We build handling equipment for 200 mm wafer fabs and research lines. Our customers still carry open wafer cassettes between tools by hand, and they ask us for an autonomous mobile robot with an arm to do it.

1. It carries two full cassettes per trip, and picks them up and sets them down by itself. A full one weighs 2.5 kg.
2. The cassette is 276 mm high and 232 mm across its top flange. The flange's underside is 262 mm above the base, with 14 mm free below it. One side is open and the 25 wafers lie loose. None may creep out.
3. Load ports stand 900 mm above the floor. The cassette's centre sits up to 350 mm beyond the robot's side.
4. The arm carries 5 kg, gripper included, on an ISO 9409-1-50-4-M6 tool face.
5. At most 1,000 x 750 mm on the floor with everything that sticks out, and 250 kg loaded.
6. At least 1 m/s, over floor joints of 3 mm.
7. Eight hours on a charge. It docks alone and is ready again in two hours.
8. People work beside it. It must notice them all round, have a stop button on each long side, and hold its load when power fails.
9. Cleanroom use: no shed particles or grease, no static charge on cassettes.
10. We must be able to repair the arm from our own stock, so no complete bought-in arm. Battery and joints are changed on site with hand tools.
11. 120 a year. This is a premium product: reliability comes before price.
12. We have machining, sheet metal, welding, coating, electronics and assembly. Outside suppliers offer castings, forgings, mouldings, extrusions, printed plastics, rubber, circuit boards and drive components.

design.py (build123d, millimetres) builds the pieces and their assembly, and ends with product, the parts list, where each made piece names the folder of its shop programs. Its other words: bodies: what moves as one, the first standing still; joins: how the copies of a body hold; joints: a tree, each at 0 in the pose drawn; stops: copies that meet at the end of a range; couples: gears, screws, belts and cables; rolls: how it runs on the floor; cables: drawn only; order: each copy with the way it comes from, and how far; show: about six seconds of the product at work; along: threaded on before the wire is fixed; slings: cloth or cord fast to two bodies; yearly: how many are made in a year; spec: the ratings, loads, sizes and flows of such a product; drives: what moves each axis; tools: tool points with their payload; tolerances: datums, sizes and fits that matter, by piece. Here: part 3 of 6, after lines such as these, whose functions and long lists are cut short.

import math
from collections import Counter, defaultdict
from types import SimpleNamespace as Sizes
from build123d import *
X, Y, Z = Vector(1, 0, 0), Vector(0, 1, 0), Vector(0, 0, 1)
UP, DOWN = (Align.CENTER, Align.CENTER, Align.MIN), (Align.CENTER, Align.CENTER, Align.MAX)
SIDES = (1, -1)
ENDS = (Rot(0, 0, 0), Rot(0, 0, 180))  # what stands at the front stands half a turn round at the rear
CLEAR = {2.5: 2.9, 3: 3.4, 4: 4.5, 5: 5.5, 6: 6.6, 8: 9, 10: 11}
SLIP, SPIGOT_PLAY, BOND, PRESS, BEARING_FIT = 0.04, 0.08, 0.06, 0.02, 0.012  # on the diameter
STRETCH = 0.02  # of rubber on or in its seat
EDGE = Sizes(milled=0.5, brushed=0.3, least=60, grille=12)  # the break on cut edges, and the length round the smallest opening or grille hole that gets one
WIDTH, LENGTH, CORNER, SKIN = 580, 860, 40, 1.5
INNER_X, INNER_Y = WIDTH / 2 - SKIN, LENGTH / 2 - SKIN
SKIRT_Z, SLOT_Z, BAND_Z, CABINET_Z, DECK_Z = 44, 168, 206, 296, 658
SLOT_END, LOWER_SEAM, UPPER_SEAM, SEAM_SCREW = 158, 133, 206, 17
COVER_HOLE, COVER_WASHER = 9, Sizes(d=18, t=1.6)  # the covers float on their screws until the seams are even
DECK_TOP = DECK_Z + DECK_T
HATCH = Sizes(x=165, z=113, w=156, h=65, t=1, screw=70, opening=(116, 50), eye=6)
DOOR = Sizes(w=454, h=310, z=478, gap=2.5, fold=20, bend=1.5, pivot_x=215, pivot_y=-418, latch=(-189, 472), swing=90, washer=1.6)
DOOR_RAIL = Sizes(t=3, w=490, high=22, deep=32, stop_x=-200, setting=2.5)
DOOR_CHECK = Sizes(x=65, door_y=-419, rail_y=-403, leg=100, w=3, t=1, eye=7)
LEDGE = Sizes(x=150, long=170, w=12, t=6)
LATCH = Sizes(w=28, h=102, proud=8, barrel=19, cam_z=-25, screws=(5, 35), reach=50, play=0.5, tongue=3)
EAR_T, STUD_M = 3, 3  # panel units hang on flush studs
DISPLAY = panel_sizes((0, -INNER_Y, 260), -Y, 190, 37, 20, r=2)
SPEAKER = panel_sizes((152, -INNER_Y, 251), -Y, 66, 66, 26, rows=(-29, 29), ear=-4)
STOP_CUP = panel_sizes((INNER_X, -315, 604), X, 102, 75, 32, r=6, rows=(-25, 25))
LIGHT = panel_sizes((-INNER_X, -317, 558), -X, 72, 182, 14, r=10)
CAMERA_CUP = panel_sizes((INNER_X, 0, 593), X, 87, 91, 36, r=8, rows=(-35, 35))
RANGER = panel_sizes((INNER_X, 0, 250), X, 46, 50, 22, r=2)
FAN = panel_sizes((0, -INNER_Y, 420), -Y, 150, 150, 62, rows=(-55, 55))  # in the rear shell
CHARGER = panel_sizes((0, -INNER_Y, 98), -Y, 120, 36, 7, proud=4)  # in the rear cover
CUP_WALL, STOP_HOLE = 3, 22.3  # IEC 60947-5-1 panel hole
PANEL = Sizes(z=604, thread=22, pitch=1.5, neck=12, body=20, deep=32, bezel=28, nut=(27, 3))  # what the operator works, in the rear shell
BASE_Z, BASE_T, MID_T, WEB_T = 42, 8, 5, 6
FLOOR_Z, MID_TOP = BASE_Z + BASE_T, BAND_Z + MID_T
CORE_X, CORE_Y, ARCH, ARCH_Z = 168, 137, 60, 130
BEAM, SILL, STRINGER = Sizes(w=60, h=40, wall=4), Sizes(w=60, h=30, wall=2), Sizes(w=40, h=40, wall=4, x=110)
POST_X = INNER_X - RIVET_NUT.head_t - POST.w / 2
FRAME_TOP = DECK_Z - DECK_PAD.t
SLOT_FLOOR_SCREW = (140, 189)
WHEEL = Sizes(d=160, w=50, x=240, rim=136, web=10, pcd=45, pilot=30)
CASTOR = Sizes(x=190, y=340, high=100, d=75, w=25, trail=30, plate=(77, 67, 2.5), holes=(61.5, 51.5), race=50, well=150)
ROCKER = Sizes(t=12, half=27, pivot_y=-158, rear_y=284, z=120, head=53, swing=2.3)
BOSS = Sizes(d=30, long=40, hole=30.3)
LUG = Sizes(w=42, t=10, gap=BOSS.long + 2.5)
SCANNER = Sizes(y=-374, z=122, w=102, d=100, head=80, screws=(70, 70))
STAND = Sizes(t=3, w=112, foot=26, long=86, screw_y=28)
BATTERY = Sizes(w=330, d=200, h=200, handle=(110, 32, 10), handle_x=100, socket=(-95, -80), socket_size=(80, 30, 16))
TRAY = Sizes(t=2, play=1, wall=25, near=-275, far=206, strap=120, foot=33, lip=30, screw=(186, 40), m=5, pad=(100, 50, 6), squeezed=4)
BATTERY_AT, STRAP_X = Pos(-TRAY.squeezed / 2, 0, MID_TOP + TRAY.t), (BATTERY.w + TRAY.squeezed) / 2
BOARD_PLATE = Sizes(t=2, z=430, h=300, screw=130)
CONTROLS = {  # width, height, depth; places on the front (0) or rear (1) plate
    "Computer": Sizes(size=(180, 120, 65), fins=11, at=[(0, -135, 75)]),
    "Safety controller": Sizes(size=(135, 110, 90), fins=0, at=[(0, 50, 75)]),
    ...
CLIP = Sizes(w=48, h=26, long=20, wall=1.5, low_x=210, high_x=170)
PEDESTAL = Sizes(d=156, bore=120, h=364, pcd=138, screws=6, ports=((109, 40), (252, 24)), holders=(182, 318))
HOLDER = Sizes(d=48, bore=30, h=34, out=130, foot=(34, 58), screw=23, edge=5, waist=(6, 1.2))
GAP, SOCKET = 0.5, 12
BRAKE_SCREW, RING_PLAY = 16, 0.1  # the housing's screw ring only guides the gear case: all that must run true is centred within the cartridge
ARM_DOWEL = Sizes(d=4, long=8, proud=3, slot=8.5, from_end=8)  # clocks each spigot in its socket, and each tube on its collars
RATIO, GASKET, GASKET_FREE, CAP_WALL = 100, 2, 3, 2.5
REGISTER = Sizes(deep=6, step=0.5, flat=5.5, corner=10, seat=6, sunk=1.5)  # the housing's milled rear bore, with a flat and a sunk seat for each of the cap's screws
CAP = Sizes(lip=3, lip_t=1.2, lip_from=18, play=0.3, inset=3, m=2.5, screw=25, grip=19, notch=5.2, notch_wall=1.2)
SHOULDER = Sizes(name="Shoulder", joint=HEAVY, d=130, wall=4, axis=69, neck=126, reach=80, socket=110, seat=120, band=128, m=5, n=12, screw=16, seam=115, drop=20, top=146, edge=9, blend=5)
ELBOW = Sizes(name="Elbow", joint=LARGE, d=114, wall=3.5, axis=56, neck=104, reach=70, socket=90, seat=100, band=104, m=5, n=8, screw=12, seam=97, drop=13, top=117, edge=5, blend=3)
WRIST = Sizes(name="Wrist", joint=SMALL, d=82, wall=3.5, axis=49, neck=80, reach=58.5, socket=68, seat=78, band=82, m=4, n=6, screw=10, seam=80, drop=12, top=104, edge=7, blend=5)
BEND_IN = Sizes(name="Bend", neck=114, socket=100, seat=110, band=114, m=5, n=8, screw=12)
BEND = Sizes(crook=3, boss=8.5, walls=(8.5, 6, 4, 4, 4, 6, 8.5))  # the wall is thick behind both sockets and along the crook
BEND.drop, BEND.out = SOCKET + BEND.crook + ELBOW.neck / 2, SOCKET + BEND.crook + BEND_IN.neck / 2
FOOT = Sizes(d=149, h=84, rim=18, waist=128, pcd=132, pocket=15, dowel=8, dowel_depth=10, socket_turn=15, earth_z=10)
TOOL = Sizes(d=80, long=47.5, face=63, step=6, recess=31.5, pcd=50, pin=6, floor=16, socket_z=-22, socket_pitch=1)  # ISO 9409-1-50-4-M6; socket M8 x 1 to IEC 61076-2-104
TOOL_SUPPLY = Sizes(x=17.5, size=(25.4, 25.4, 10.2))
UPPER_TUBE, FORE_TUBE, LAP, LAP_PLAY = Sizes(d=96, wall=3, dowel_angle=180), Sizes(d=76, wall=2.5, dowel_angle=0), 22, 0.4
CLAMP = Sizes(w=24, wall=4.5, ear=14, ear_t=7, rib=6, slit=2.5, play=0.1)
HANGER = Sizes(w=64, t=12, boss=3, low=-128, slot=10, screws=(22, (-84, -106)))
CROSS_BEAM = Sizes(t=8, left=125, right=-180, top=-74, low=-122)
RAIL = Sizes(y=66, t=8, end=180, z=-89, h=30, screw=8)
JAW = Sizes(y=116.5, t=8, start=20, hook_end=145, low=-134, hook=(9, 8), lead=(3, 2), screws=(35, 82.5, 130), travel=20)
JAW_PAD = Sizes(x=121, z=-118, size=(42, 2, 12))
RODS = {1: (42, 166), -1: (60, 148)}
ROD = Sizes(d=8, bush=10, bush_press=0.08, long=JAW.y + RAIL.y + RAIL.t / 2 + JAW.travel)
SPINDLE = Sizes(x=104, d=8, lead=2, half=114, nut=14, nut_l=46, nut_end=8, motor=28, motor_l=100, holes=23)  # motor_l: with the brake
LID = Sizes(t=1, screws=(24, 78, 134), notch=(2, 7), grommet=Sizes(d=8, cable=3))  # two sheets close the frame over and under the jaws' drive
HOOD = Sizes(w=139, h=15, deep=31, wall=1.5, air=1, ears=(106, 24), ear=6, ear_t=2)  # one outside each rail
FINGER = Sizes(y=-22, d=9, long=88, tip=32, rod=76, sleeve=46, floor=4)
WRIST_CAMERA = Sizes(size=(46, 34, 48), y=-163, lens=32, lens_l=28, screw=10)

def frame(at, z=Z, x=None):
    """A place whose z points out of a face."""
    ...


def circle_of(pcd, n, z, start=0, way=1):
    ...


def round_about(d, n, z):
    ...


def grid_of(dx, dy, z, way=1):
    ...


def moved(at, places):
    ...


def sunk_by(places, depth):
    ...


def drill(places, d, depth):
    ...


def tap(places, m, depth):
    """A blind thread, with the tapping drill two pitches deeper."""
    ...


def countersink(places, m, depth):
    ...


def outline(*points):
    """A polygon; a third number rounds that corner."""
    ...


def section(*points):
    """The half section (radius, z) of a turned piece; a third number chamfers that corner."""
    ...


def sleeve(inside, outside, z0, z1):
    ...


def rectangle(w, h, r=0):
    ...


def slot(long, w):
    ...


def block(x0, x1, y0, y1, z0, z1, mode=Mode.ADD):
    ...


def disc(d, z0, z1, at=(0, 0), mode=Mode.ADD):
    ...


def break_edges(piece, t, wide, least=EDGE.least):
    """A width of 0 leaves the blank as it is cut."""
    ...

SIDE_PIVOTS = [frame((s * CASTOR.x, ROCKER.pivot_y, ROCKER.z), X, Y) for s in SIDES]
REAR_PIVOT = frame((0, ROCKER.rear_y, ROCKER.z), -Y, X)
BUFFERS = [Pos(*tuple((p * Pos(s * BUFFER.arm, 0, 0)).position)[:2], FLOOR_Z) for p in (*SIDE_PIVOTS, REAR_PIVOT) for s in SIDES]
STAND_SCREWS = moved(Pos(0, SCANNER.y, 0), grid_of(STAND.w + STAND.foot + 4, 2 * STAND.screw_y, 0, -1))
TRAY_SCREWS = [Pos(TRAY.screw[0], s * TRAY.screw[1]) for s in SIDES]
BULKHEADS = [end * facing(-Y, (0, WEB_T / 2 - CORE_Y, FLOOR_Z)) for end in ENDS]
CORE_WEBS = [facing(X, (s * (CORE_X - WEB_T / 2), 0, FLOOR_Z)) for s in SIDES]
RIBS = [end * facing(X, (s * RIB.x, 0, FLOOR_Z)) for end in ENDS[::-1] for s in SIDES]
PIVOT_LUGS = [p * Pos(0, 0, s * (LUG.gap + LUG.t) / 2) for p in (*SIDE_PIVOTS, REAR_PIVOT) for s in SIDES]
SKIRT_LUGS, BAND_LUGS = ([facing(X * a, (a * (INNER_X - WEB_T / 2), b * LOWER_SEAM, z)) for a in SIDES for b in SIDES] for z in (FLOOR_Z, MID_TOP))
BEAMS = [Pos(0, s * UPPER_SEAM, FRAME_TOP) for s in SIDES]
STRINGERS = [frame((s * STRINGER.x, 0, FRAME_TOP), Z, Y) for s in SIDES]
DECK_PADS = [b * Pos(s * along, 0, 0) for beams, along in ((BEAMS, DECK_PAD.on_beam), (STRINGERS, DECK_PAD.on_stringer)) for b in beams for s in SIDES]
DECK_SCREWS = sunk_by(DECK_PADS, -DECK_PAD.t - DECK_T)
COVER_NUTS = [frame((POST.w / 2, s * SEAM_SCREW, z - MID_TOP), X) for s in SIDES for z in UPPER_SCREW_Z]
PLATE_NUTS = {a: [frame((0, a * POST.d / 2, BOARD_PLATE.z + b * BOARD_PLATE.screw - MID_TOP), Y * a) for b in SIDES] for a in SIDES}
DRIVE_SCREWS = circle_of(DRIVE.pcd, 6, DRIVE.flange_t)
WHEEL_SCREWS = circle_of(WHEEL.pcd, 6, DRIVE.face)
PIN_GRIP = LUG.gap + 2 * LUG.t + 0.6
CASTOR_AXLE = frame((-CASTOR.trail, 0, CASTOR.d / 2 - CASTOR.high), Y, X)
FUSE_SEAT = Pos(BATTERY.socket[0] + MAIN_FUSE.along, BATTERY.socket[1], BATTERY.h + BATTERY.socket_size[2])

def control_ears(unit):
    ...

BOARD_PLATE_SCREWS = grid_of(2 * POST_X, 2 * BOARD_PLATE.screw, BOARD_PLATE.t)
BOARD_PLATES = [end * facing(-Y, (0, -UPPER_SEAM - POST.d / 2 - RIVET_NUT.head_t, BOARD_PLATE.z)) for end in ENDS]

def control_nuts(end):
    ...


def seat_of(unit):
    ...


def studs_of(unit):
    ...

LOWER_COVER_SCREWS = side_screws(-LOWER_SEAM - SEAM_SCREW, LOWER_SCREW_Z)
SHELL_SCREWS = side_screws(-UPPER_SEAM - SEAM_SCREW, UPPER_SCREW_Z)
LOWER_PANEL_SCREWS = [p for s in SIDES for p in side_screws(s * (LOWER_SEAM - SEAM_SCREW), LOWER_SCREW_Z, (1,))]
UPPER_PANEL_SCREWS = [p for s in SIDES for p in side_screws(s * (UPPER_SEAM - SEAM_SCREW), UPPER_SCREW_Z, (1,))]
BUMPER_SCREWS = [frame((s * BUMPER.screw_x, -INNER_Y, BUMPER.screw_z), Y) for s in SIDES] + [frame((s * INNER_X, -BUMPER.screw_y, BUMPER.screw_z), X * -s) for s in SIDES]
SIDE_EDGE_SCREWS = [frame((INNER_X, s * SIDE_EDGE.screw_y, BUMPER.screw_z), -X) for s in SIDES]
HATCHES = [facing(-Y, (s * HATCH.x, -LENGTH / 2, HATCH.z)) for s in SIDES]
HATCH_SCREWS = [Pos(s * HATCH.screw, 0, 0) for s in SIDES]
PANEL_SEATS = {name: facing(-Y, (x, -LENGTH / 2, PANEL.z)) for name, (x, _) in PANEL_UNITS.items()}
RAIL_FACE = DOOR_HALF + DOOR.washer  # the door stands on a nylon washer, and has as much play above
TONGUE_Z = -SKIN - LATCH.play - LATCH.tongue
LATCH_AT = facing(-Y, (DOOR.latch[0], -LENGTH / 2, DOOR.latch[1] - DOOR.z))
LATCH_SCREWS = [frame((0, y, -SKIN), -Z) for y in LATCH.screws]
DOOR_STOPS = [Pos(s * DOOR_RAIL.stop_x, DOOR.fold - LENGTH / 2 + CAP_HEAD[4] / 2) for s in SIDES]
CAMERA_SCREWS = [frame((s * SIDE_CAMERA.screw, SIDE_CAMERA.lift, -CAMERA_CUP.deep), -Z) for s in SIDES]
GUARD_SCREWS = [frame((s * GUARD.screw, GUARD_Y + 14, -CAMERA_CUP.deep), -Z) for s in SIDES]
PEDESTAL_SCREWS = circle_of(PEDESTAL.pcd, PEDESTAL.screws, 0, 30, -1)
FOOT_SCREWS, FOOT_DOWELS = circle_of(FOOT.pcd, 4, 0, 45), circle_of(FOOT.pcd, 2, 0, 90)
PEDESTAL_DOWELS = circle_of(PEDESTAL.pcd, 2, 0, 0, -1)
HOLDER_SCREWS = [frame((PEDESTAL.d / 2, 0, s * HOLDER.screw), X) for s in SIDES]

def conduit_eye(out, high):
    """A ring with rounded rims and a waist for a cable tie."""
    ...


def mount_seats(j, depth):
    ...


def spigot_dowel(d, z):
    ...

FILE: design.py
# ================================================================ Arm: housings have their nose on z = 0 and their neck along x

def neck_of(h):
    return frame((h.reach, 0, -h.axis), X, Z)


def rear_face(h, out=0):
    """The slanted seam under the cap; its z looks at the cap."""
    return Plane((0, 0, -h.seam), x_dir=(h.d / 2, 0, -h.drop), z_dir=(-h.drop, 0, -h.d / 2)).offset(out)


def socket_screws(s):
    return round_about(s.seat, s.n, -SOCKET / 2)


def dowel_slot(s):
    """Open at the socket's face, and through its wall."""
    return Pos((s.socket + s.seat) / 4, 0) * slot((s.seat - s.socket) / 2 + 2 * ARM_DOWEL.d, ARM_DOWEL.d + SLIP)


def cut_socket(at, s):
    """A bore for a spigot, a seat for the band, and the radial screws and the dowel's slot under it."""
    extrude(at * dowel_slot(s), -ARM_DOWEL.slot, mode=Mode.SUBTRACT)
    revolve(at * sleeve(s.seat, s.seat + 20, -SOCKET, 0), Axis(at.position, at.z_axis.direction), mode=Mode.SUBTRACT)
    revolve(at * section((0, 0), (s.socket / 2 + 0.5, 0), (s.socket / 2, -0.5), (s.socket / 2, -SOCKET - GAP), (0, -SOCKET - GAP)), Axis(at.position, at.z_axis.direction), mode=Mode.SUBTRACT)
    countersink(moved(at, socket_screws(s)), s.m, (s.seat - s.socket) / 2 + 1)


def housing_skin(h, stock=0):
    with BuildPart() as skin:
        disc(h.d, stock, -h.top - 10)
        with Locations(frame((0, 0, -h.axis), X, Z)):
            Cylinder(h.neck / 2, h.reach + stock, align=UP)
        fillet(skin.edges().filter_by(GeomType.BSPLINE), h.blend)
        split(bisect_by=rear_face(h, stock), keep=Keep.BOTTOM)
    return skin.part


def register_at(h):
    return h.seam - h.drop - REGISTER.deep


def register_bore(h):
    return h.d - 2 * (h.wall + REGISTER.step)


def register_outline(h, stock=0):
    """The cap's lips enter its arcs, and the gear cover passes between its flats."""
    with BuildSketch() as bore:
        Circle(register_bore(h) / 2 - stock)
        Rectangle(h.d, h.d - 2 * (REGISTER.flat + stock), mode=Mode.INTERSECT)
        fillet(bore.vertices().filter_by(lambda v: abs(v.Y) > 1), REGISTER.corner)
    return bore.sketch


def housing_room(h, stock=0, beyond=1):
    """What the core leaves hollow: the room behind the screw ring, and the way through the neck."""
    j, floor = h.joint, h.reach - SOCKET - GAP
    behind, back, r, throat = -j.ring_at - j.ring, -register_at(h), h.d / 2 - h.wall, h.neck / 2 - h.wall - 0.5
    with BuildPart() as room:
        revolve(Plane.XZ.shift_origin((0, 0, -h.axis)) * outline((0, 0), (floor - h.wall, 0), (floor - h.wall, throat, 2), (0, throat)), Axis((0, 0, -h.axis), X))
        with Locations(frame((0, 0, -h.axis), X, Z)):
            Cylinder(h.socket / 2 - 3, h.reach + beyond, align=UP)
        block(-h.d, floor + stock, -h.d, h.d, behind, 0, Mode.SUBTRACT)
        revolve(Plane.XZ * outline((0, behind), (r, behind, 2), (r, back), (0, back)), Axis.Z)
        extrude(Pos(0, 0, back) * register_outline(h, stock), -REGISTER.deep - 2 * h.drop - beyond - 2)
        disc(j.gear.od + RING_PLAY - 2 * stock, behind, beyond)
    return room.part


def cap_screws(h, out=0):
    """On the two seats that are sunk into the slanted seam, square to the joint's axis."""
    return [frame((0, s * (h.d / 2 - CAP.inset), REGISTER.sunk - h.seam - out), -Z, X) for s in SIDES]


def make_housing(h):
    j = h.joint
    with BuildPart() as housing:
        add(housing_skin(h))
        add(housing_room(h), mode=Mode.SUBTRACT)
        disc(j.flange + 0.4, 0, -j.ring_at, mode=Mode.SUBTRACT)
        drill(mount_seats(j, j.ring_at), j.m, j.ring)
        block(-REGISTER.seat / 2, REGISTER.seat / 2, -h.d, h.d, REGISTER.sunk - h.seam, -h.top, Mode.SUBTRACT)
        tap(cap_screws(h), CAP.m, CAP.screw - CAP.grip + 1)
        cut_socket(neck_of(h), h)
    return housing.part


def make_cap(h):
    """Two lips locate it in the housing's bore, and it stands on two feet under its screws; it touches nothing of the cartridge."""
    r, lip, foot = h.d / 2, (register_bore(h) - CAP.play) / 2, (REGISTER.seat - CAP.play) / 2
    outside = Plane.XZ * outline((0, 0), (r, 0), (r, -h.top, h.edge), (0, -h.top))
    with BuildPart() as lips:
        revolve(sleeve(2 * (lip - CAP.lip_t), 2 * lip, -h.top, 0), Axis.Z)
        split(bisect_by=rear_face(h, -CAP.lip), keep=Keep.TOP)
        with BuildPart() as ledge:
            revolve(sleeve(2 * lip - CAP.lip_t, h.d - CAP_WALL, -h.top, 0), Axis.Z)
            split(bisect_by=rear_face(h, GASKET), keep=Keep.TOP)
        split(bisect_by=rear_face(h, GASKET + CAP_WALL), keep=Keep.BOTTOM)
        block(-CAP.lip_from, CAP.lip_from, -r, r, 0, -h.top, Mode.SUBTRACT)
    with BuildPart() as bosses:
        for s, seat, head in zip(SIDES, cap_screws(h), cap_screws(h, CAP.grip - CAP.notch_wall)):
            block(-foot, foot, s * (r - 2 * CAP.inset), s * r, seat.position.Z, -h.top)
            extrude(Pos(0, s * r, head.position.Z) * Rot(0, 0, 90) * slot(2 * (CAP.inset + CAP.notch_wall) + CAP.notch, CAP.notch + 2 * CAP.notch_wall), -h.top)
        revolve(outside, Axis.Z, mode=Mode.INTERSECT)
    with BuildPart() as cap:
        revolve(outside, Axis.Z)
        revolve(Plane.XZ * outline((0, 0), (r - CAP_WALL, 0), (r - CAP_WALL, CAP_WALL - h.top, h.edge - CAP_WALL), (0, CAP_WALL - h.top)), Axis.Z, mode=Mode.SUBTRACT)
        split(bisect_by=rear_face(h, GASKET), keep=Keep.TOP)
        add([lips.part, bosses.part])
        for s, head in zip(SIDES, cap_screws(h, CAP.grip)):
            extrude(Pos(0, s * r, head.position.Z) * Rot(0, 0, 90) * slot(2 * CAP.inset + CAP.notch, CAP.notch), -h.top, mode=Mode.SUBTRACT)
        drill(cap_screws(h, CAP.grip), CLEAR[CAP.m], CAP.grip)
    return cap.part


def make_gasket(h):
    """One of the two halves between the cap's feet."""
    stretch = math.hypot(h.d / 2, h.drop) / (h.d / 2)
    with BuildPart() as gasket:
        with BuildSketch():
            Ellipse(stretch * h.d / 2 - 0.5, h.d / 2 - 0.3)
            Ellipse(stretch * register_bore(h) / 2, register_bore(h) / 2, mode=Mode.SUBTRACT)
            with Locations((stretch * REGISTER.seat / 2, 0)):
                Rectangle(h.d, h.d, align=(Align.MIN, Align.CENTER), mode=Mode.INTERSECT)
        extrude(amount=GASKET_FREE)
    return gasket.part


def band_bore(s):
    return round(s.seat * (1 - STRETCH))


def make_band(s):
    with BuildPart() as band:
        revolve(sleeve(band_bore(s), s.band, -SOCKET, 0), Axis.Z)
    return band.part


BEND_OUTLET = frame((BEND.out, 0, -BEND.drop), X, Z)


def bend_body(core=False, stock=0):
    """A quarter turn that narrows from the elbow to the forearm, with straight ends; or the room inside it."""
    big, small, crook = BEND_IN.neck / 2, ELBOW.neck / 2, Vector(BEND.out - SOCKET, 0, -SOCKET)
    with BuildPart() as bend:
        for k, wall in enumerate(BEND.walls):
            turn, r = math.radians(15 * k), big + (small - big) * (1 - math.cos(math.pi * k / 6)) / 2
            out, near, far = Vector(-math.cos(turn), 0, -math.sin(turn)), BEND.crook + BEND.boss * core, BEND.crook + 2 * r - wall * core
            with BuildSketch(Plane(crook + out * (near + far) / 2, x_dir=-out, z_dir=(math.sin(turn), 0, -math.cos(turn)))):
                Circle((far - near) / 2)
        loft()
        if not core:
            disc(2 * big, stock, -SOCKET)
            with Locations(BEND_OUTLET * Pos(0, 0, stock)):
                Cylinder(small, SOCKET + stock, align=DOWN)
    return bend.part


def make_elbow_bend():
    with BuildPart() as bend:
        add(bend_body())
        add(bend_body(core=True), mode=Mode.SUBTRACT)
        cut_socket(Pos(), BEND_IN)
        cut_socket(BEND_OUTLET, ELBOW)
    return bend.part


FOOT_SOCKET = Pos(0, 0, FOOT.h) * Rot(0, 0, FOOT.socket_turn)  # its screws miss the pockets
FOOT_EARTH = frame((FOOT.d / 2, 0, FOOT.earth_z), X)


def foot_section():
    top, r, bore = FOOT.h, FOOT.waist / 2, SHOULDER.socket / 2
    return section((bore, 0, 0.5), (FOOT.d / 2, 0, 0.5), (FOOT.d / 2, FOOT.rim), (r + 4, FOOT.rim + 14), (r + 1, FOOT.rim + 30), (r, top - SOCKET), (SHOULDER.seat / 2, top - SOCKET), (SHOULDER.seat / 2, top),
                   (bore, top, 0.5))


def foot_slot():
    """One dowel sets the place, and the other, in this slot, the direction."""
    return FOOT_DOWELS[1] * slot(FOOT.dowel + 2, FOOT.dowel)


def make_foot():
    with BuildPart() as foot:
        revolve(foot_section(), Axis.Z)
        drill(sunk_by(FOOT_SCREWS, -FOOT.h), FOOT.pocket, FOOT.h - FOOT.rim)
        drill(sunk_by(FOOT_SCREWS, -FOOT.rim), CLEAR[8], FOOT.rim)
        drill([FOOT_DOWELS[0] * Rot(180, 0, 0)], FOOT.dowel, FOOT.dowel_depth)
        extrude(foot_slot(), FOOT.dowel_depth, mode=Mode.SUBTRACT)
        countersink(moved(FOOT_SOCKET, socket_screws(SHOULDER)), SHOULDER.m, 6)
        extrude(FOOT_SOCKET * dowel_slot(SHOULDER), -ARM_DOWEL.slot, mode=Mode.SUBTRACT)
        tap([FOOT_EARTH], 4, 10)
    return foot.part


def collar_wall(c):
    """Thick enough for all the thread of the radial screws."""
    return max(7, c.neck.screw - (c.neck.seat - c.neck.socket) / 2)


def collar_section(c):
    spigot, lap = (c.neck.socket - SPIGOT_PLAY) / 2, c.tube.d / 2 - c.tube.wall - LAP_PLAY / 2
    bore, inner, end = c.neck.socket / 2 - collar_wall(c), lap - 2.5, c.flare + LAP
    waist = (c.tube.d / 2 + (c.d - c.tube.d) / 7, c.flare / 2 + 1)
    low, high = (2, 2 + bore - inner) if bore > inner else (c.flare - 2 - inner + bore, c.flare - 2)
    return section((bore, -SOCKET), (spigot, -SOCKET, 0.8), (spigot, 0), (c.d / 2, 0), (c.d / 2, 2), waist, (c.tube.d / 2, c.flare), (lap, c.flare), (lap, end, 0.8), (inner, end), (inner, high), (bore, low))


def tube_dowel(tube, z):
    return Rot(0, 0, tube.dowel_angle) * frame((tube.d / 2, 0, z), X, Z)


def make_collar(c):
    """Joins a tube, which is bonded on and dowelled, to a neck."""
    with BuildPart() as collar:
        revolve(collar_section(c), Axis.Z)
        drill(round_about(c.neck.socket, c.neck.n, -SOCKET / 2), c.neck.m, collar_wall(c) + 1)
        drill([spigot_dowel(c.neck.socket, -SOCKET / 2)], ARM_DOWEL.d, ARM_DOWEL.long - ARM_DOWEL.proud)
        drill([tube_dowel(c.tube, c.flare + ARM_DOWEL.from_end)], ARM_DOWEL.d, 2 * ARM_DOWEL.long)
    return collar.part


def make_arm_tube(tube):
    with BuildPart() as piece:
        revolve(sleeve(tube.d - 2 * tube.wall, tube.d, 0, tube.long), Axis.Z)
        drill([tube_dowel(tube, z) for z in (ARM_DOWEL.from_end, tube.long - ARM_DOWEL.from_end)], ARM_DOWEL.d, ARM_DOWEL.long)  # on the far side
    return piece.part


TOOL_SCREWS, TOOL_PIN = circle_of(TOOL.pcd, 4, 0, 45), Pos(TOOL.pcd / 2, 0, 0)
TOOL_INLET = frame((0, 0, -TOOL.long), -Z, X)
TOOL_SOCKET = frame((-TOOL.d / 2, 0, TOOL.socket_z), -X, Z)


def tool_flange_section():
    back, bore = -TOOL.long, WRIST.socket / 2
    return section((bore, back, 0.5), (WRIST.seat / 2, back), (WRIST.seat / 2, back + SOCKET), (TOOL.d / 2, back + SOCKET), (TOOL.d / 2, -TOOL.step, 3), (TOOL.face / 2, -TOOL.step), (TOOL.face / 2, 0, 0.5),
                   (TOOL.recess / 2, 0, 0.5), (TOOL.recess / 2, -TOOL.step), (12, -TOOL.step), (12, -TOOL.floor), (bore, -TOOL.floor))


def make_tool_flange():
    with BuildPart() as flange:
        revolve(tool_flange_section(), Axis.Z)
        tap(TOOL_SCREWS, 6, 10)
        drill([TOOL_PIN], TOOL.pin, 7)
        countersink(moved(TOOL_INLET, socket_screws(WRIST)), WRIST.m, 6)
        extrude(TOOL_INLET * dowel_slot(WRIST), -ARM_DOWEL.slot, mode=Mode.SUBTRACT)
        drill([TOOL_SOCKET], 8, 7)
    return flange.part


def make_tool_socket():
    with BuildPart() as socket:
        revolve(section((0, -8), (4, -8), (4, 0), (5.5, 0), (5.5, 9, 0.5), (0, 9)), Axis.Z)
    return socket.part


def make_tool_supply():
    with BuildPart() as module:
        Box(*TOOL_SUPPLY.size, align=DOWN)
    return module.part


def clamp_screw(c):
    return frame((-c.tube / 2 - CLAMP.wall - CLAMP.ear / 2, CLAMP.ear_t, 0), Y)


def make_clamp(c):
    """A slit ring with an eye for a conduit; it is thin enough to be sprung over the tube when it is changed."""
    ring, half = c.tube / 2 + CLAMP.wall, CLAMP.w / 2
    with BuildPart() as clamp:
        Cylinder(ring, CLAMP.w)
        extrude(Plane.XZ * outline((c.out, -half), (c.out, half), (-ring - CLAMP.ear, half, CLAMP.ear / 2), (-ring - CLAMP.ear, -half, CLAMP.ear / 2)), CLAMP.ear_t, both=True)
        extrude(outline((0, -ring * 2 / 3), (c.out - HOLDER.d / 2, -CLAMP.ear_t), (c.out - HOLDER.d / 2, CLAMP.ear_t), (0, ring * 2 / 3)), CLAMP.rib / 2, both=True)
        conduit_eye(c.out, HOLDER.h + 4)
        Cylinder((c.tube + CLAMP.play) / 2, CLAMP.w, mode=Mode.SUBTRACT)
        block(-c.out, 0, -CLAMP.slit / 2, CLAMP.slit / 2, -CLAMP.w, CLAMP.w, Mode.SUBTRACT)
        drill([clamp_screw(c)], CLEAR[4], 2 * CLAMP.ear_t)
    return clamp.part


# ================================================================ Gripper

ON_TOOL = frame((0, 0, 0), X, Y)  # the gripper's x looks into the tool flange
GRIPPER_AT = frame((0, 0, 0), X, -Z)
HANGER_SCREWS = [frame((-HANGER.t, s * HANGER.screws[0], z), -X) for s in SIDES for z in HANGER.screws[1]]
RAIL_SCREWS = [frame((0, s * RAIL.y, RAIL.z + v * RAIL.screw), -X) for s in SIDES for v in SIDES]
TIE_SCREWS = [frame((RAIL.end + RAIL.t, s * RAIL.y, RAIL.z + v * RAIL.screw), X) for s in SIDES for v in SIDES]
WRIST_CAMERA_SCREWS = [frame((0, WRIST_CAMERA.y, CROSS_BEAM.top - WRIST_CAMERA.size[2] / 2 + s * WRIST_CAMERA.screw), -X) for s in SIDES]
FINGER_AT = frame((-HANGER.t / 2, FINGER.y, HANGER.low), -Z, X)
JAW_MOTOR_SCREWS = grid_of(SPINDLE.holes, SPINDLE.holes, 0)


def across(x, y, z=RAIL.z, way=1):
    return frame((x, y, z), Y * way, X)


HOOD_SCREWS = grid_of(*HOOD.ears, 0)
LID_SCREWS = [Pos(x, s * RAIL.y, 0) for x in LID.screws for s in SIDES]
LID_GROMMET = Pos(-TOOL.socket_z, 0, LID.t)
LID_SEATS = [frame((0, 0, RAIL.z + s * RAIL.h / 2), Z * s, X) for s in SIDES]


def hanger_slot():
    """The pilot centres the hanger; the dowel only clocks it, and the slot's floor keeps it in."""
    return GRIPPER_AT.inverse() * TOOL_PIN * slot(TOOL.pin + 1, TOOL.pin)


def make_hanger():
    half = HANGER.w / 2
    with BuildPart() as hanger:
        with BuildSketch(Plane.YZ):
            Circle(half)
            add(outline((-half, 0), (-half, HANGER.low, 3), (half, HANGER.low, 3), (half, 0)))
        extrude(amount=-HANGER.t)
        with Locations(ON_TOOL):
            Cylinder((TOOL.recess - SLIP) / 2, HANGER.boss, align=UP)
        chamfer(hanger.edges().group_by(Axis.X)[-1], 0.5)
        drill([GRIPPER_AT.inverse() * p * Pos(0, 0, HANGER.t) for p in TOOL_SCREWS], CLEAR[6], HANGER.t)
        extrude(hanger_slot(), HANGER.slot, mode=Mode.SUBTRACT)
        drill(HANGER_SCREWS, CLEAR[5], HANGER.t)
        tap([FINGER_AT], 5, 11)
    return hanger.part


def make_cross_beam(broken=EDGE.brushed):
    b = CROSS_BEAM
    with BuildPart() as beam:
        with BuildSketch(Plane.YZ):
            add(outline((b.left, b.top, 3), (b.right, b.top, 3), (b.right, b.low, 3), (b.left, b.low, 3)))
            with Locations((-108, (b.top + b.low) / 2)), GridLocations(1, 20, 1, 2):
                RectangleRounded(56, 12, 4, mode=Mode.SUBTRACT)
        extrude(amount=b.t)
        drill(sunk_by(HANGER_SCREWS, HANGER.t), 5, b.t)
        drill(RAIL_SCREWS, CLEAR[4], b.t)
        drill(WRIST_CAMERA_SCREWS, CLEAR[3], b.t)
        break_edges(beam, b.t, broken)
    return beam.part

def make_gripper_rail():
    with BuildPart() as rail:
        block(CROSS_BEAM.t, RAIL.end, -RAIL.t / 2, RAIL.t / 2, RAIL.z - RAIL.h / 2, RAIL.z + RAIL.h / 2)
        drill([across(x, RAIL.t / 2) for xs in RODS.values() for x in xs], ROD.bush, RAIL.t)
        drill([across(SPINDLE.x, RAIL.t / 2)], SPINDLE.nut + 1, RAIL.t)
        drill(moved(across(SPINDLE.x, RAIL.t / 2), JAW_MOTOR_SCREWS), CLEAR[2.5], RAIL.t)
        drill(moved(across(SPINDLE.x, RAIL.t / 2), HOOD_SCREWS), 2.5, RAIL.t)
        tap([seat * Pos(x, 0) for seat in LID_SEATS for x in LID.screws], 3, 6)
        tap([frame((x, 0, RAIL.z + v * RAIL.screw), way) for x, way in ((CROSS_BEAM.t, -X), (RAIL.end, X)) for v in SIDES], 4, 10)
    return rail.part


def make_gripper_tie():
    with BuildPart() as tie:
        extrude(Plane.YZ.offset(RAIL.end) * Pos(0, RAIL.z) * rectangle(2 * RAIL.y + RAIL.t + 6, RAIL.h, 3), RAIL.t)
        drill(TIE_SCREWS, CLEAR[4], RAIL.t)
    return tie.part


def make_gripper_lid(top, broken=EDGE.brushed):
    """The motor's lead passes the upper one; the lower one is notched for the tips of the hanger's screws."""
    with BuildPart() as lid:
        extrude(Pos((CROSS_BEAM.t + RAIL.end + RAIL.t) / 2, 0) * rectangle(RAIL.end + RAIL.t - CROSS_BEAM.t, 2 * RAIL.y + RAIL.t, 1), LID.t)
        drill(sunk_by(LID_SCREWS, -LID.t), CLEAR[3], LID.t)
        if top:
            drill([LID_GROMMET], LID.grommet.d, LID.t)
        else:
            for s in SIDES:
                extrude(Pos(CROSS_BEAM.t, s * HANGER.screws[0]) * rectangle(*LID.notch, 0.5), LID.t, mode=Mode.SUBTRACT)
        break_edges(lid, LID.t, broken)
    return lid.part


def make_drive_hood(side):
    """What rubs stays inside it over the whole travel: only the clean ends of two rods and the nut pass its wall, and touch nothing there."""
    h = HOOD
    with BuildPart() as hood:
        extrude(rectangle(h.w + 2 * h.wall, h.h + 2 * h.wall, 3 + h.wall), h.deep + h.wall)
        with BuildSketch(), GridLocations(h.ears[0], 1, 2, 1):
            SlotCenterToCenter(h.ears[1], h.ear, rotation=90)
        extrude(amount=h.ear_t)
        extrude(rectangle(h.w, h.h, 3), h.deep, mode=Mode.SUBTRACT)
        drill([Pos(x - SPINDLE.x, 0, h.deep + h.wall) for x in RODS[side]], ROD.d + h.air, h.wall)
        drill([Pos(0, 0, h.deep + h.wall)], SPINDLE.nut + h.air, h.wall)
        drill(sunk_by(HOOD_SCREWS, -h.ear_t), CLEAR[2.5], h.ear_t)
    return hood.part


def make_jaw_nut():
    """A dry-running liner in a sleeve that is closed at its outer end."""
    with BuildPart() as nut:
        disc(SPINDLE.nut - SLIP, 0, SPINDLE.nut_l)
        disc(SPINDLE.d + 0.05, 0, SPINDLE.nut_l - SPINDLE.nut_end, mode=Mode.SUBTRACT)
    return nut.part


HOOK_Z = JAW.low + JAW.hook[1] / 2
NUT_SCREW = Pos(SPINDLE.x, 0, RAIL.z + RAIL.h / 2)  # sets each jaw on its nut, so that both close on the middle


def make_jaw():
    top, low = RAIL.z + RAIL.h / 2, RAIL.z - RAIL.h / 2
    with BuildPart() as jaw:
        extrude(Plane.XZ * outline((JAW.start, top, 3), (RAIL.end, top, 8), (RAIL.end, low, 8), (JAW.hook_end, low, 5), (JAW.hook_end, JAW.low, 3), (JAW.start, JAW.low, 3)), JAW.t / 2, both=True)
        drill([across(x, JAW.t / 2) for xs in RODS.values() for x in xs], CLEAR[4], JAW.t)
        drill([across(SPINDLE.x, JAW.t / 2)], SPINDLE.nut, JAW.t)
        drill([across(x, JAW.t / 2, HOOK_Z) for x in JAW.screws], CLEAR[3], JAW.t)
        drill([NUT_SCREW], 4, RAIL.h / 2)
    return jaw.part


def make_jaw_pad():
    """Presses the cassette's rim, so that it can't slide along the hooks."""
    with BuildPart() as pad:
        Box(*JAW_PAD.size)
    return pad.part


def make_jaw_hook():
    """Its bevelled tip lifts a rim that it meets a little too high."""
    (wide, high), (run, rise) = JAW.hook, JAW.lead
    top = JAW.low + high
    with BuildPart() as hook:
        extrude(Plane.YZ.offset(JAW.start) * outline((wide / 2, JAW.low), (wide / 2, top), (run - wide / 2, top), (-wide / 2, top - rise), (-wide / 2, JAW.low)), JAW.hook_end - JAW.start)
        drill([across(x, wide / 2, HOOK_Z) for x in JAW.screws], 3, wide)
    return hook.part


ROD_ENDS = [Pos(), frame((0, 0, -ROD.long), -Z)]


def make_guide_rod():
    with BuildPart() as rod:
        revolve(section((0, 0), (ROD.d / 2 - 0.02, 0), (ROD.d / 2 - 0.02, -ROD.long, 0.8), (0, -ROD.long)), Axis.Z)
        drill(ROD_ENDS, 4, 10)
    return rod.part


def make_jaw_motor():
    with BuildPart() as motor:
        extrude(rectangle(SPINDLE.motor, SPINDLE.motor, 1), -SPINDLE.motor_l)
        disc(SPINDLE.d + 0.1, 0, -SPINDLE.motor_l, mode=Mode.SUBTRACT)
        drill(JAW_MOTOR_SCREWS, 2.5, 9)
    return motor.part


def make_lead_screw():
    with BuildPart() as screw:
        Cylinder(SPINDLE.d / 2, 2 * SPINDLE.half)
        chamfer(screw.edges().filter_by(GeomType.CIRCLE), 1)
    return screw.part


def make_finger():
    with BuildPart() as finger:
        disc(FINGER.d, 0, FINGER.rod)
        tap([Rot(180, 0, 0)], 5, 11)
        tap([Pos(0, 0, FINGER.rod)], 4, 9)
    return finger.part


def make_finger_tip():
    """Stands 4 mm behind the cassette's rear post, and catches it if it swings."""
    bore, tip, end, floor, hole = FINGER.d / 2 + 0.2, FINGER.tip / 2, FINGER.long, FINGER.rod + FINGER.floor, CLEAR[4] / 2
    with BuildPart() as finger:
        revolve(Plane.XZ * outline((bore, FINGER.sleeve), (bore + 1.2, FINGER.sleeve), (bore + 3, end - 32), (tip, end - 12, 5), (tip, end, 5), (4, end), (4, floor), (hole, floor),
                                   (hole, FINGER.rod), (bore, FINGER.rod)), Axis.Z)
    return finger.part


def make_wrist_camera():
    long, wide, high = WRIST_CAMERA.size
    with BuildPart() as camera:
        extrude(Pos(CROSS_BEAM.t + long / 2, WRIST_CAMERA.y, CROSS_BEAM.top) * rectangle(long, wide, 3), -high)
        with Locations((CROSS_BEAM.t + long / 2, WRIST_CAMERA.y - wide / 2, CROSS_BEAM.top - high / 2)), GridLocations(20, 1, 2, 1):
            Box(12, 3, high - 14, mode=Mode.SUBTRACT)
        drill(sunk_by(WRIST_CAMERA_SCREWS, CROSS_BEAM.t), 3, 6)
    return camera.part


def make_camera_lens():
    with BuildPart() as lens:
        r = WRIST_CAMERA.lens / 2
        revolve(section((0, 0), (r - 3, 0), (r - 3, -8), (r, -8), (r, -WRIST_CAMERA.lens_l, 1), (r - 3, -WRIST_CAMERA.lens_l), (0, 3 - WRIST_CAMERA.lens_l)), Axis.Z)
    return lens.part


# ================================================================ Where each copy stands, what holds it, and the order of assembly

PLACES, BODIES, JOINS, JOINTS, COUPLES, DRIVES, STOPS, CABLES, SCREWS = defaultdict(list), {"chassis": []}, [], [], [], [], [], [], {}
HEADS = {"Cap": "ISO4762", "Button": "ISO7380", "Countersunk": "ISO10642"}


def fit(name, at, body="chassis"):
    PLACES[name].append(at)
    BODIES.setdefault(body, []).append(copy := f"{name}-{len(PLACES[name])}")
    return copy


def fit_all(name, places, body="chassis"):
    return [fit(name, at, body) for at in places]


def listed(v):
    return [round(c, 5) + 0.0 for c in v]


def out_of(at):
    return at.z_axis.direction


def point(at, *p):
    return (at * Pos(*p)).position


def put(what, way, travel=60):
    return [{"put": [what] if isinstance(what, str) else what, "from": listed(way), "travel": travel}]


def put_by(what, *moves):
    return [{"put": [what], "path": [listed(m) for m in moves]}]


def aside(name, steps):
    return [{"group": name, "steps": steps}]


def join(how, one, *others):
    JOINS.extend([one, other, how] for other in others)


def screws(head, m, long, places, body="chassis", clear=2, locked=False):
    """Screws go in along their axes, those that point one way in one step. Short ones are locked, and so are those on plastic or in shear."""
    SCREWS[name := f"{head} screw M{m}x{long}" + ", nylon patch" * (locked or long <= 2.5 * m and m > 3)] = (HEADS[head], m, long)
    return put_each(name, places, long + clear, body)


def hinge(name, on, moves, at, axis=None, **more):
    JOINTS.append({"name": name, "type": "hinge", "on": on, "moves": moves, "at": listed(at.position), "axis": listed(axis or out_of(at)), **more})


def cable(d, *corners, body="chassis", finish="black rubber"):
    """Straight runs between corners, bent to three diameters; a corner on another body names it."""
    named = [c if isinstance(c[0] if isinstance(c, tuple) else 0, str) else (body, c) for c in corners]
    at = [Vector(p) for _, p in named]
    ways = [(b - a).normalized() for a, b in zip(at, at[1:])]
    through = []
    for (on, _), p, a, b in zip(named, at, ways[:1] + ways, ways + ways[-1:]):
        back = 3.02 * d * math.tan(math.radians(a.get_angle(b)) / 2)
        for q, way in ((p - a * back, a), (p + b * back, b)):
            if not through or (q - Vector(through[-1][1])).length > 0.5:
                through.append([on, listed(q), listed(way)])
    CABLES.append({"d": d, "finish": finish, "through": through})


def wire(d, finish, start, z, plan, end):
    """From the start's corners straight up or down to a level, along the plan's corners, and up or down to the end's."""
    level = [Vector(*tuple(p)[:2], z) for p in (start[-1], *plan, end[0])]
    corners = [*start[:-1], Vector(start[-1]), *level, Vector(end[0])]
    corners = [p for k, p in enumerate(corners) if k < len(start) or (p - corners[k - 1]).length > 0.01]
    cable(d, *corners, *end[1:], finish=finish)


def terminals_of(name):
    """Gives places on a control unit's terminal strips: along the unit, and out from its plate."""
    unit, h = CONTROLS[name], CONTROLS[name].size[1]

    def terminal(along, out, copy=0, top=False):
        end, x, y = unit.at[copy]
        return point(BOARD_PLATES[end], x + along, y + (h / 2 + 6 * (h > 100) if top else -h / 2 - 6), BOARD_PLATE.t + out)
    return terminal


def put_each(name, places, travel, body="chassis"):
    """Parts that come in along their own z, those that point one way in one step."""
    ways = defaultdict(list)
    for at in places:
        ways[tuple(listed(out_of(at)))].append(fit(name, at, body))
    return [step for way, copies in ways.items() for step in put(copies, way, travel)]


def press_in(host, name, places, travel, how="press", body="chassis"):
    steps = put_each(name, places, travel, body)
    join(how, host, *(copy for step in steps for copy in step["put"]))
    return steps


def behind(places, grip):
    """Where the nut stands on the far side."""
    return [p * Pos(0, 0, -grip) * Rot(180, 0, 0) for p in places]


def weld_frame():
    base, mid = fit("Base plate", Pos(0, 0, BASE_Z)), fit("Mid plate", Pos(0, 0, BAND_Z))
    bulkheads, webs, ribs, lugs = fit_all("Bulkhead", BULKHEADS), fit_all("Core web", CORE_WEBS), fit_all("Rib", RIBS), fit_all("Pivot lug", PIVOT_LUGS)
    low, high = fit_all("Skirt lug", SKIRT_LUGS), fit_all("Band lug", BAND_LUGS)
    posts = fit_all("Post", [end * Pos(POST_X, s * UPPER_SEAM, MID_TOP) for end in ENDS for s in SIDES])
    sills = fit_all("Sill", [Pos(0, s * UPPER_SEAM, MID_TOP + SILL.h) for s in SIDES])
    beams, stringers = fit_all("Beam", BEAMS), fit_all("Stringer", STRINGERS)
    join("weld", base, *bulkheads, *webs, *ribs, *lugs, *low)  # MIG fillets throughout
    join("weld", mid, *bulkheads, *webs, *high, *posts, *sills)
    for k in (0, 1):
        join("weld", bulkheads[k], *webs, *ribs[2 * k:2 * k + 2])
        join("weld", beams[k], posts[k], posts[3 - k], *stringers)
        join("weld", sills[k], posts[k], posts[3 - k])
    pads = fit_all("Deck pad", DECK_PADS)
    for k, beam in enumerate(beams + stringers):
        join("weld", beam, *pads[2 * k:2 * k + 2])
    steps = [step for what in ([base], lugs, bulkheads, webs, ribs, low, [mid], high, posts, sills, beams, stringers, pads) for step in put(what, Z, 60)]
    for post, at, s in zip(posts, PLACES["Post"], SIDES * 2):  # after coating
        steps += press_in(post, "Rivet nut", moved(at, COVER_NUTS + PLATE_NUTS[s]), 20, "crimp")
    for end in ENDS:
        join("glue", mid, trim := fit("Edge trim", end * Pos(0, 0, MID_TOP)))
        steps += put_by(trim, Z * 100, X * 420)
    for k, s in enumerate(SIDES):
        steps += press_in(sills[k], "Cable clip", [Pos(a * CLIP.low_x, s * UPPER_SEAM, MID_TOP + SILL.h) for a in SIDES], 30, "glue")
        steps += press_in(beams[k], "Cable clip", [frame((x, s * UPPER_SEAM, FRAME_TOP - BEAM.h), -Z, X) for x in (CLIP.high_x, -CLIP.high_x, 0)[:3 - k]], 30, "glue")
    return steps


def fit_castor(name, x, y, body):
    at = frame((x, y, CASTOR.high), Z, -Y)
    parts = [fit("Castor plate", at, body), fit("Castor fork", at, f"{name} fork"), fit("Castor wheel", at * CASTOR_AXLE, f"{name} wheel")]
    hinge(f"{name} swivel", body, f"{name} fork", at)
    hinge(f"{name} wheel", f"{name} fork", f"{name} wheel", at * CASTOR_AXLE)
    ROLLING.append([f"{name} wheel", parts[2]])
    return put(parts, -Z, 120) + screws("Cap", 8, 12, moved(at, grid_of(*CASTOR.holes, -CASTOR.plate[2], -1)), body, CASTOR.high)


def fit_rocker(body, piece, pivot, castors, pin_way, way_in, buffers):
    rocker = fit(piece, pivot, body)
    pads = fit_all("Castor pad", [frame((x, y, CASTOR.high), Z, -Y) for x, y in castors.values()], body)
    bushes = fit_all("Pivot bush", [pivot * Rot(a, 0, 0) * Pos(0, 0, BOSS.long / 2) for a in (0, 180)], body)
    join("weld", rocker, *pads, boss := fit("Pivot boss", pivot, body))
    join("press", boss, *bushes)
    head = frame(pivot.position - pin_way * (LUG.gap / 2 + LUG.t), pin_way, Z)
    pin, clip = fit("Pivot pin", head), fit("Circlip", head * Pos(0, 0, PIN_GRIP + 0.05))
    hinge(body, "chassis", body, pivot, range=[-ROCKER.swing, ROCKER.swing], holds_by="load")  # the floor holds it through both wheels, and moves it where it is uneven
    STOPS.extend({"joint": body, "at": -s * ROCKER.swing, "between": [rocker, buffer]} for s, buffer in zip(SIDES, buffers))
    steps = aside(body, put(rocker, Z) + put(pads, -Z if len(pads) == 1 else Y) + put(boss, out_of(pivot), 30) + put(bushes[0], out_of(pivot), 15) + put(bushes[1], -out_of(pivot), 15))
    steps += put_by("@" + body, Z * 52, way_in) + put(pin, -pin_way, 72) + put(clip, pin_way, 8)
    return steps + [step for name, (x, y) in castors.items() for step in fit_castor(name, x, y, body)]


def fit_running_gear():
    buffers = fit_all("Rocker buffer", BUFFERS)
    steps = put(buffers, Z, 14)
    for k, (s, side) in enumerate(zip(SIDES, ("left", "right"))):
        body, wheel = f"{side} rocker", f"{side} wheel"
        steps += fit_rocker(body, "Side rocker", SIDE_PIVOTS[k], {f"front {side} castor": (s * CASTOR.x, -CASTOR.y)}, X * -s, X * (260 * s), buffers[2 * k:2 * k + 2])
        at = frame((s * (CASTOR.x + ROCKER.t / 2), 0, WHEEL.d / 2), X * s, Y)
        motor = [fit("Wheel motor", at, body), fit("Wheel motor output", at, wheel)]
        parts = [fit("Wheel centre", at, wheel), fit("Tyre", at, wheel)]
        steps += put(motor, X * s, 260) + screws("Cap", 6, 20, moved(at, DRIVE_SCREWS), body)
        steps += put(parts, X * s, 100) + screws("Cap", 6, 20, moved(at, sunk_by(WHEEL_SCREWS, -WHEEL.web)), wheel)
        hinge(wheel, body, wheel, at, X)
        ROLLING.append([wheel, parts[1]])
        DRIVES.append({"joint": wheel, "by": motor, "rated": 23, "peak": 60, "speed": 860, "brake": True})
    return steps + fit_rocker("cross rocker", "Cross rocker", REAR_PIVOT, {"rear left castor": (CASTOR.x, CASTOR.y), "rear right castor": (-CASTOR.x, CASTOR.y)}, -Y, Y * 200, buffers[4:])


def fit_electrics():
    steps = []
    for k, end in enumerate(ENDS):
        out, stand, plate = Y * (2 * k - 1), fit("Scanner stand", end * Pos(0, SCANNER.y, FLOOR_Z)), BOARD_PLATES[k]
        steps += put(fit("Slot floor", end), out, 300) + screws("Button", 5, 8, [end * frame((s * SLOT_FLOOR_SCREW[0], -CORE_Y - SKIN, SLOT_FLOOR_SCREW[1]), -Y) for s in SIDES])
        scanner = end * Pos(0, SCANNER.y, SCANNER.z)
        feet = moved(end * Pos(0, 0, BASE_Z), STAND_SCREWS)
        built = put(stand, Z) + press_in(stand, "Clinch nut M5", behind(feet, BASE_T + STAND.t), 10)
        steps += aside(f"scanner {k + 1}", built + put(fit("Safety scanner", scanner), Z) + screws("Cap", 5, 10, moved(scanner, grid_of(*SCANNER.screws, -STAND.t, -1))))
        steps += put(f"@scanner {k + 1}", out, 130) + screws("Cap", 5, 16, feet)
        wired = put(sheet := fit(("Front control plate", "Rear control plate")[k], plate), out) + press_in(sheet, "Clinch nut M4", moved(plate, control_nuts(k)), 10)
        for name, unit in CONTROLS.items():
            for at in (plate * Pos(x, y, BOARD_PLATE.t) for which, x, y in unit.at if which == k):
                wired += put(fit(name, at), out, 110) + screws("Button", 4, 8, moved(at, control_ears(unit)))
        steps += aside(f"controls {k + 1}", wired) + put(f"@controls {k + 1}", out, 220) + screws("Button", 6, 20, moved(plate, BOARD_PLATE_SCREWS))
    seats = [end * Pos(0, 0, MID_TOP + TRAY.t) for end in ENDS]
    stop, strap = fit_all("Battery strap", seats)
    join("glue", stop, pad := fit("Battery pad", frame((STRAP_X, 0, MID_TOP + BATTERY.h / 3), X, Y)))
    far, near = (screws("Button", TRAY.m, 10, moved(at * Pos(0, 0, TRAY.t), TRAY_SCREWS)) for at in seats)
    steps += put_by(fit("Battery tray", Pos(0, 0, MID_TOP)), Z * 10, X * -520) + aside("battery stop", put(stop, Z) + put(pad, -X)) + put("@battery stop", X, 180) + far
    return steps + put(fit("Battery", BATTERY_AT), -X, 480) + put(strap, -X, 180) + near + put(fit("Main fuse", BATTERY_AT * FUSE_SEAT), Z, 15)


def hang(name, unit, end, cover):
    """Presses the studs into a cover, and hangs a unit on them from inside."""
    places = [end * p * Rot(180, 0, 0) for p in studs_of(unit)]
    inward, studs = out_of(places[0]), fit_all("Flush stud", places)
    join("press", cover, *studs)
    return put(studs, -inward, 12) + put(fit(name, end * seat_of(unit)), inward, 80) + put(fit_all("Lock nut M3", sunk_by(places, -SKIN - EAR_T)), inward, 8)


def fit_stop_button(end, name):
    at = end * seat_of(STOP_CUP) * Pos(0, 0, CUP_WALL - STOP_CUP.deep)
    parts = [fit("Stop button body", at), fit("Stop button head", at, name)]
    JOINTS.append({"name": name, "type": "slide", "on": "chassis", "moves": name, "at": listed(at.position), "axis": listed(-out_of(at)), "range": [0, 5], "holds_by": parts})  # it latches inside the unit; the twist that frees it is left out
    return put(parts, out_of(at)) + put(fit("Stop button nut", at * Pos(0, 0, -CUP_WALL - 6)), -out_of(at), 20) + put(fit("Stop button contacts", at), -out_of(at), 20)


def fit_door(shell):
    at = Pos(0, 0, DOOR.z)
    seats = [at * Rot(0, a, 0) * Pos(0, 0, -RAIL_FACE) for a in (0, 180)]
    rails, door, latch = fit_all("Door rail", seats), fit("Door", at, "door"), at * LATCH_AT
    join("weld", shell, *rails)  # spot welds
    cam = latch * Pos(0, LATCH.cam_z)
    lock = [fit("Latch body", latch, "door"), fit("Latch barrel", cam, "latch")]
    tongue = fit("Latch tongue", cam * Pos(0, 0, TONGUE_Z), "latch")
    pivots = [frame((DOOR.pivot_x, DOOR.pivot_y, DOOR.z - s * RAIL_FACE), Z * s) for s in SIDES]
    c, stop, fold = DOOR_CHECK, [seats[0] * DOOR_STOPS[0]], DOOR.washer + SKIN
    stud = fit("Flush stud", seats[0] * Pos(c.x, c.door_y, DOOR.washer), "door")
    join("press", door, stud)
    steps = aside("door", put(door, -Y) + put(stud, -Z, 12)) + put("@door", -Y) + put(fit("Door washer", pivots[0]), Y, 30)
    steps += [step for p in pivots for step in put_by(fit("Door pivot", p), out_of(p) * 14, Y * 80)] + put_each("Lock nut M5", behind(pivots, DOOR_RAIL.t), 10)
    steps += screws("Cap", 4, 12, stop) + put_each("Lock nut M4", behind(stop, DOOR_RAIL.t), 12) + put(check := fit("Door check", seats[0]), Z, 15)
    steps += put_each("Lock nut M3", [seats[0] * Pos(c.x, c.door_y, fold + c.t)], 10, "door") + screws("Button", 3, 8, [seats[0] * Pos(c.x, c.rail_y, fold + c.t)], locked=True)
    SLINGS.append([check, "door", "chassis"])
    steps += put(lock, -Y, 20) + screws("Button", 4, 6, moved(latch, LATCH_SCREWS), "door") + put(tongue, Y, 10)
    steps += put(fit("Large washer", cam * Pos(0, 0, TONGUE_Z - 1), "latch"), Y, 10) + screws("Button", 4, 8, [cam * frame((0, 0, TONGUE_Z - 1), -Z)], "latch")
    hinge("door", "chassis", "door", pivots[0], range=[0, DOOR.swing], after={"latch": 90}, holds_by="hand")
    hinge("latch", "door", "latch", cam, range=[0, 90], holds_by=lock)
    return put(rails, Y, 40), steps


def fasten_cover(places, long):
    return put_each("Cover washer", places, 10) + screws("Button", 6, long, sunk_by(places, -COVER_WASHER.t))


def fit_operator_panel(end):
    steps = []
    for name, seat in PANEL_SEATS.items():
        steps += put_each(name, [end * seat], PANEL.deep + 5) + put_each("Panel nut", behind([end * seat], SKIN), PANEL.deep + 5)
    return steps


def fit_covers():
    steps = []
    for k, (end, which) in enumerate(zip(ENDS, ("Front", "Rear"))):
        out, side = Y * (2 * k - 1), X * (1 - 2 * k)
        cover, band = fit(f"{which} skirt", end), fit(f"{which} band", end)
        join("weld", cover, band)  # two short TIG butt welds at the ends of the slot, ground flush
        join("weld", cover, *(ledges := fit_all("Skirt ledge", [end * Pos(s * LEDGE.x, LEDGE.w / 2 - INNER_Y, SLOT_Z - SKIN) for s in SIDES])))  # plug welds
        built = put(cover, Z) + put(band, Z) + put(ledges, -out, 20)
        if k == 0:
            places = [h * p for h in HATCHES for p in HATCH_SCREWS]
            built += press_in(cover, "Clinch nut M5", behind(places, SKIN), 10) + hang("Display", DISPLAY, end, band) + hang("Speaker", SPEAKER, end, band)
            built += put(fit_all("Hatch", HATCHES), out, 10) + screws("Button", 5, 8, sunk_by(places, -HATCH.t))
        else:
            built += hang("Charging block", CHARGER, end, cover)
        built += put(fit("Bumper", end), out, 320) + screws("Button", 4, 8, moved(end, BUMPER_SCREWS))
        steps += aside(f"{which} lower cover", built) + put(f"@{which} lower cover", out, 330) + fasten_cover(moved(end, LOWER_COVER_SCREWS), 10)
        shell = fit(f"{which} shell", end)
        welded, rest = fit_door(shell) if k == 0 else ([], hang("Filter fan", FAN, end, shell) + fit_operator_panel(end))
        built = put(shell, out) + welded + hang("Stop cup", STOP_CUP, end, shell) + fit_stop_button(end, f"{which.lower()} stop button") + hang("Status light", LIGHT, end, shell) + rest
        steps += aside(f"{which} shell", built) + put(f"@{which} shell", out, 260) + fasten_cover(moved(end, SHELL_SCREWS), 20)
        upper, lower, cup = fit("Upper side panel", end), fit("Lower side panel", end), end * seat_of(CAMERA_CUP)
        built = put(upper, side) + hang("Camera cup", CAMERA_CUP, end, upper) + put([fit("Side camera", cup), fit("Camera guard", cup)], side, 70)
        built += screws("Button", 3, 8, moved(cup, CAMERA_SCREWS), locked=True) + screws("Button", 3, 6, moved(cup, GUARD_SCREWS), locked=True)
        steps += aside(f"upper panel {k + 1}", built) + put(f"@upper panel {k + 1}", side) + fasten_cover(moved(end, UPPER_PANEL_SCREWS), 20)
        built = put(lower, side) + hang("Range sensor", RANGER, end, lower) + put(fit("Side edge", end), side, 20) + screws("Button", 4, 8, moved(end, SIDE_EDGE_SCREWS))
        steps += aside(f"lower panel {k + 1}", built) + put(f"@lower panel {k + 1}", side) + fasten_cover(moved(end, LOWER_PANEL_SCREWS), 10)
    return steps


def fit_deck():
    at = Pos(0, 0, DECK_TOP)
    deck, pedestal = fit("Deck", Pos(0, 0, DECK_Z)), fit("Pedestal", at)
    steps = aside("pedestal", put(pedestal, Z) + press_in(pedestal, "Foot dowel", moved(at, sunk_by(PEDESTAL_DOWELS, 12)), 20))
    steps = aside("deck", put(deck, Z) + press_in(deck, "Arm grommet", [at], 20) + steps + put("@pedestal", Z) + screws("Cap", 10, 30, moved(Pos(0, 0, DECK_Z), PEDESTAL_SCREWS)))
    steps += put("@deck", Z) + screws("Countersunk", 8, 20, DECK_SCREWS)
    plugs = [fit(name, frame((PEDESTAL.d / 2, 0, DECK_TOP + z), X)) for name, (z, _) in zip(("Large port plug", "Small port plug"), PEDESTAL.ports)]
    join("press", pedestal, *plugs)
    holders = [at * Pos(0, 0, z) for z in PEDESTAL.holders]
    return steps + put(plugs, X, 20) + put(fit_all("Conduit holder", holders), X) + screws("Button", 4, 16, [h * p for h in holders for p in sunk_by(HOLDER_SCREWS, -8)], locked=True)
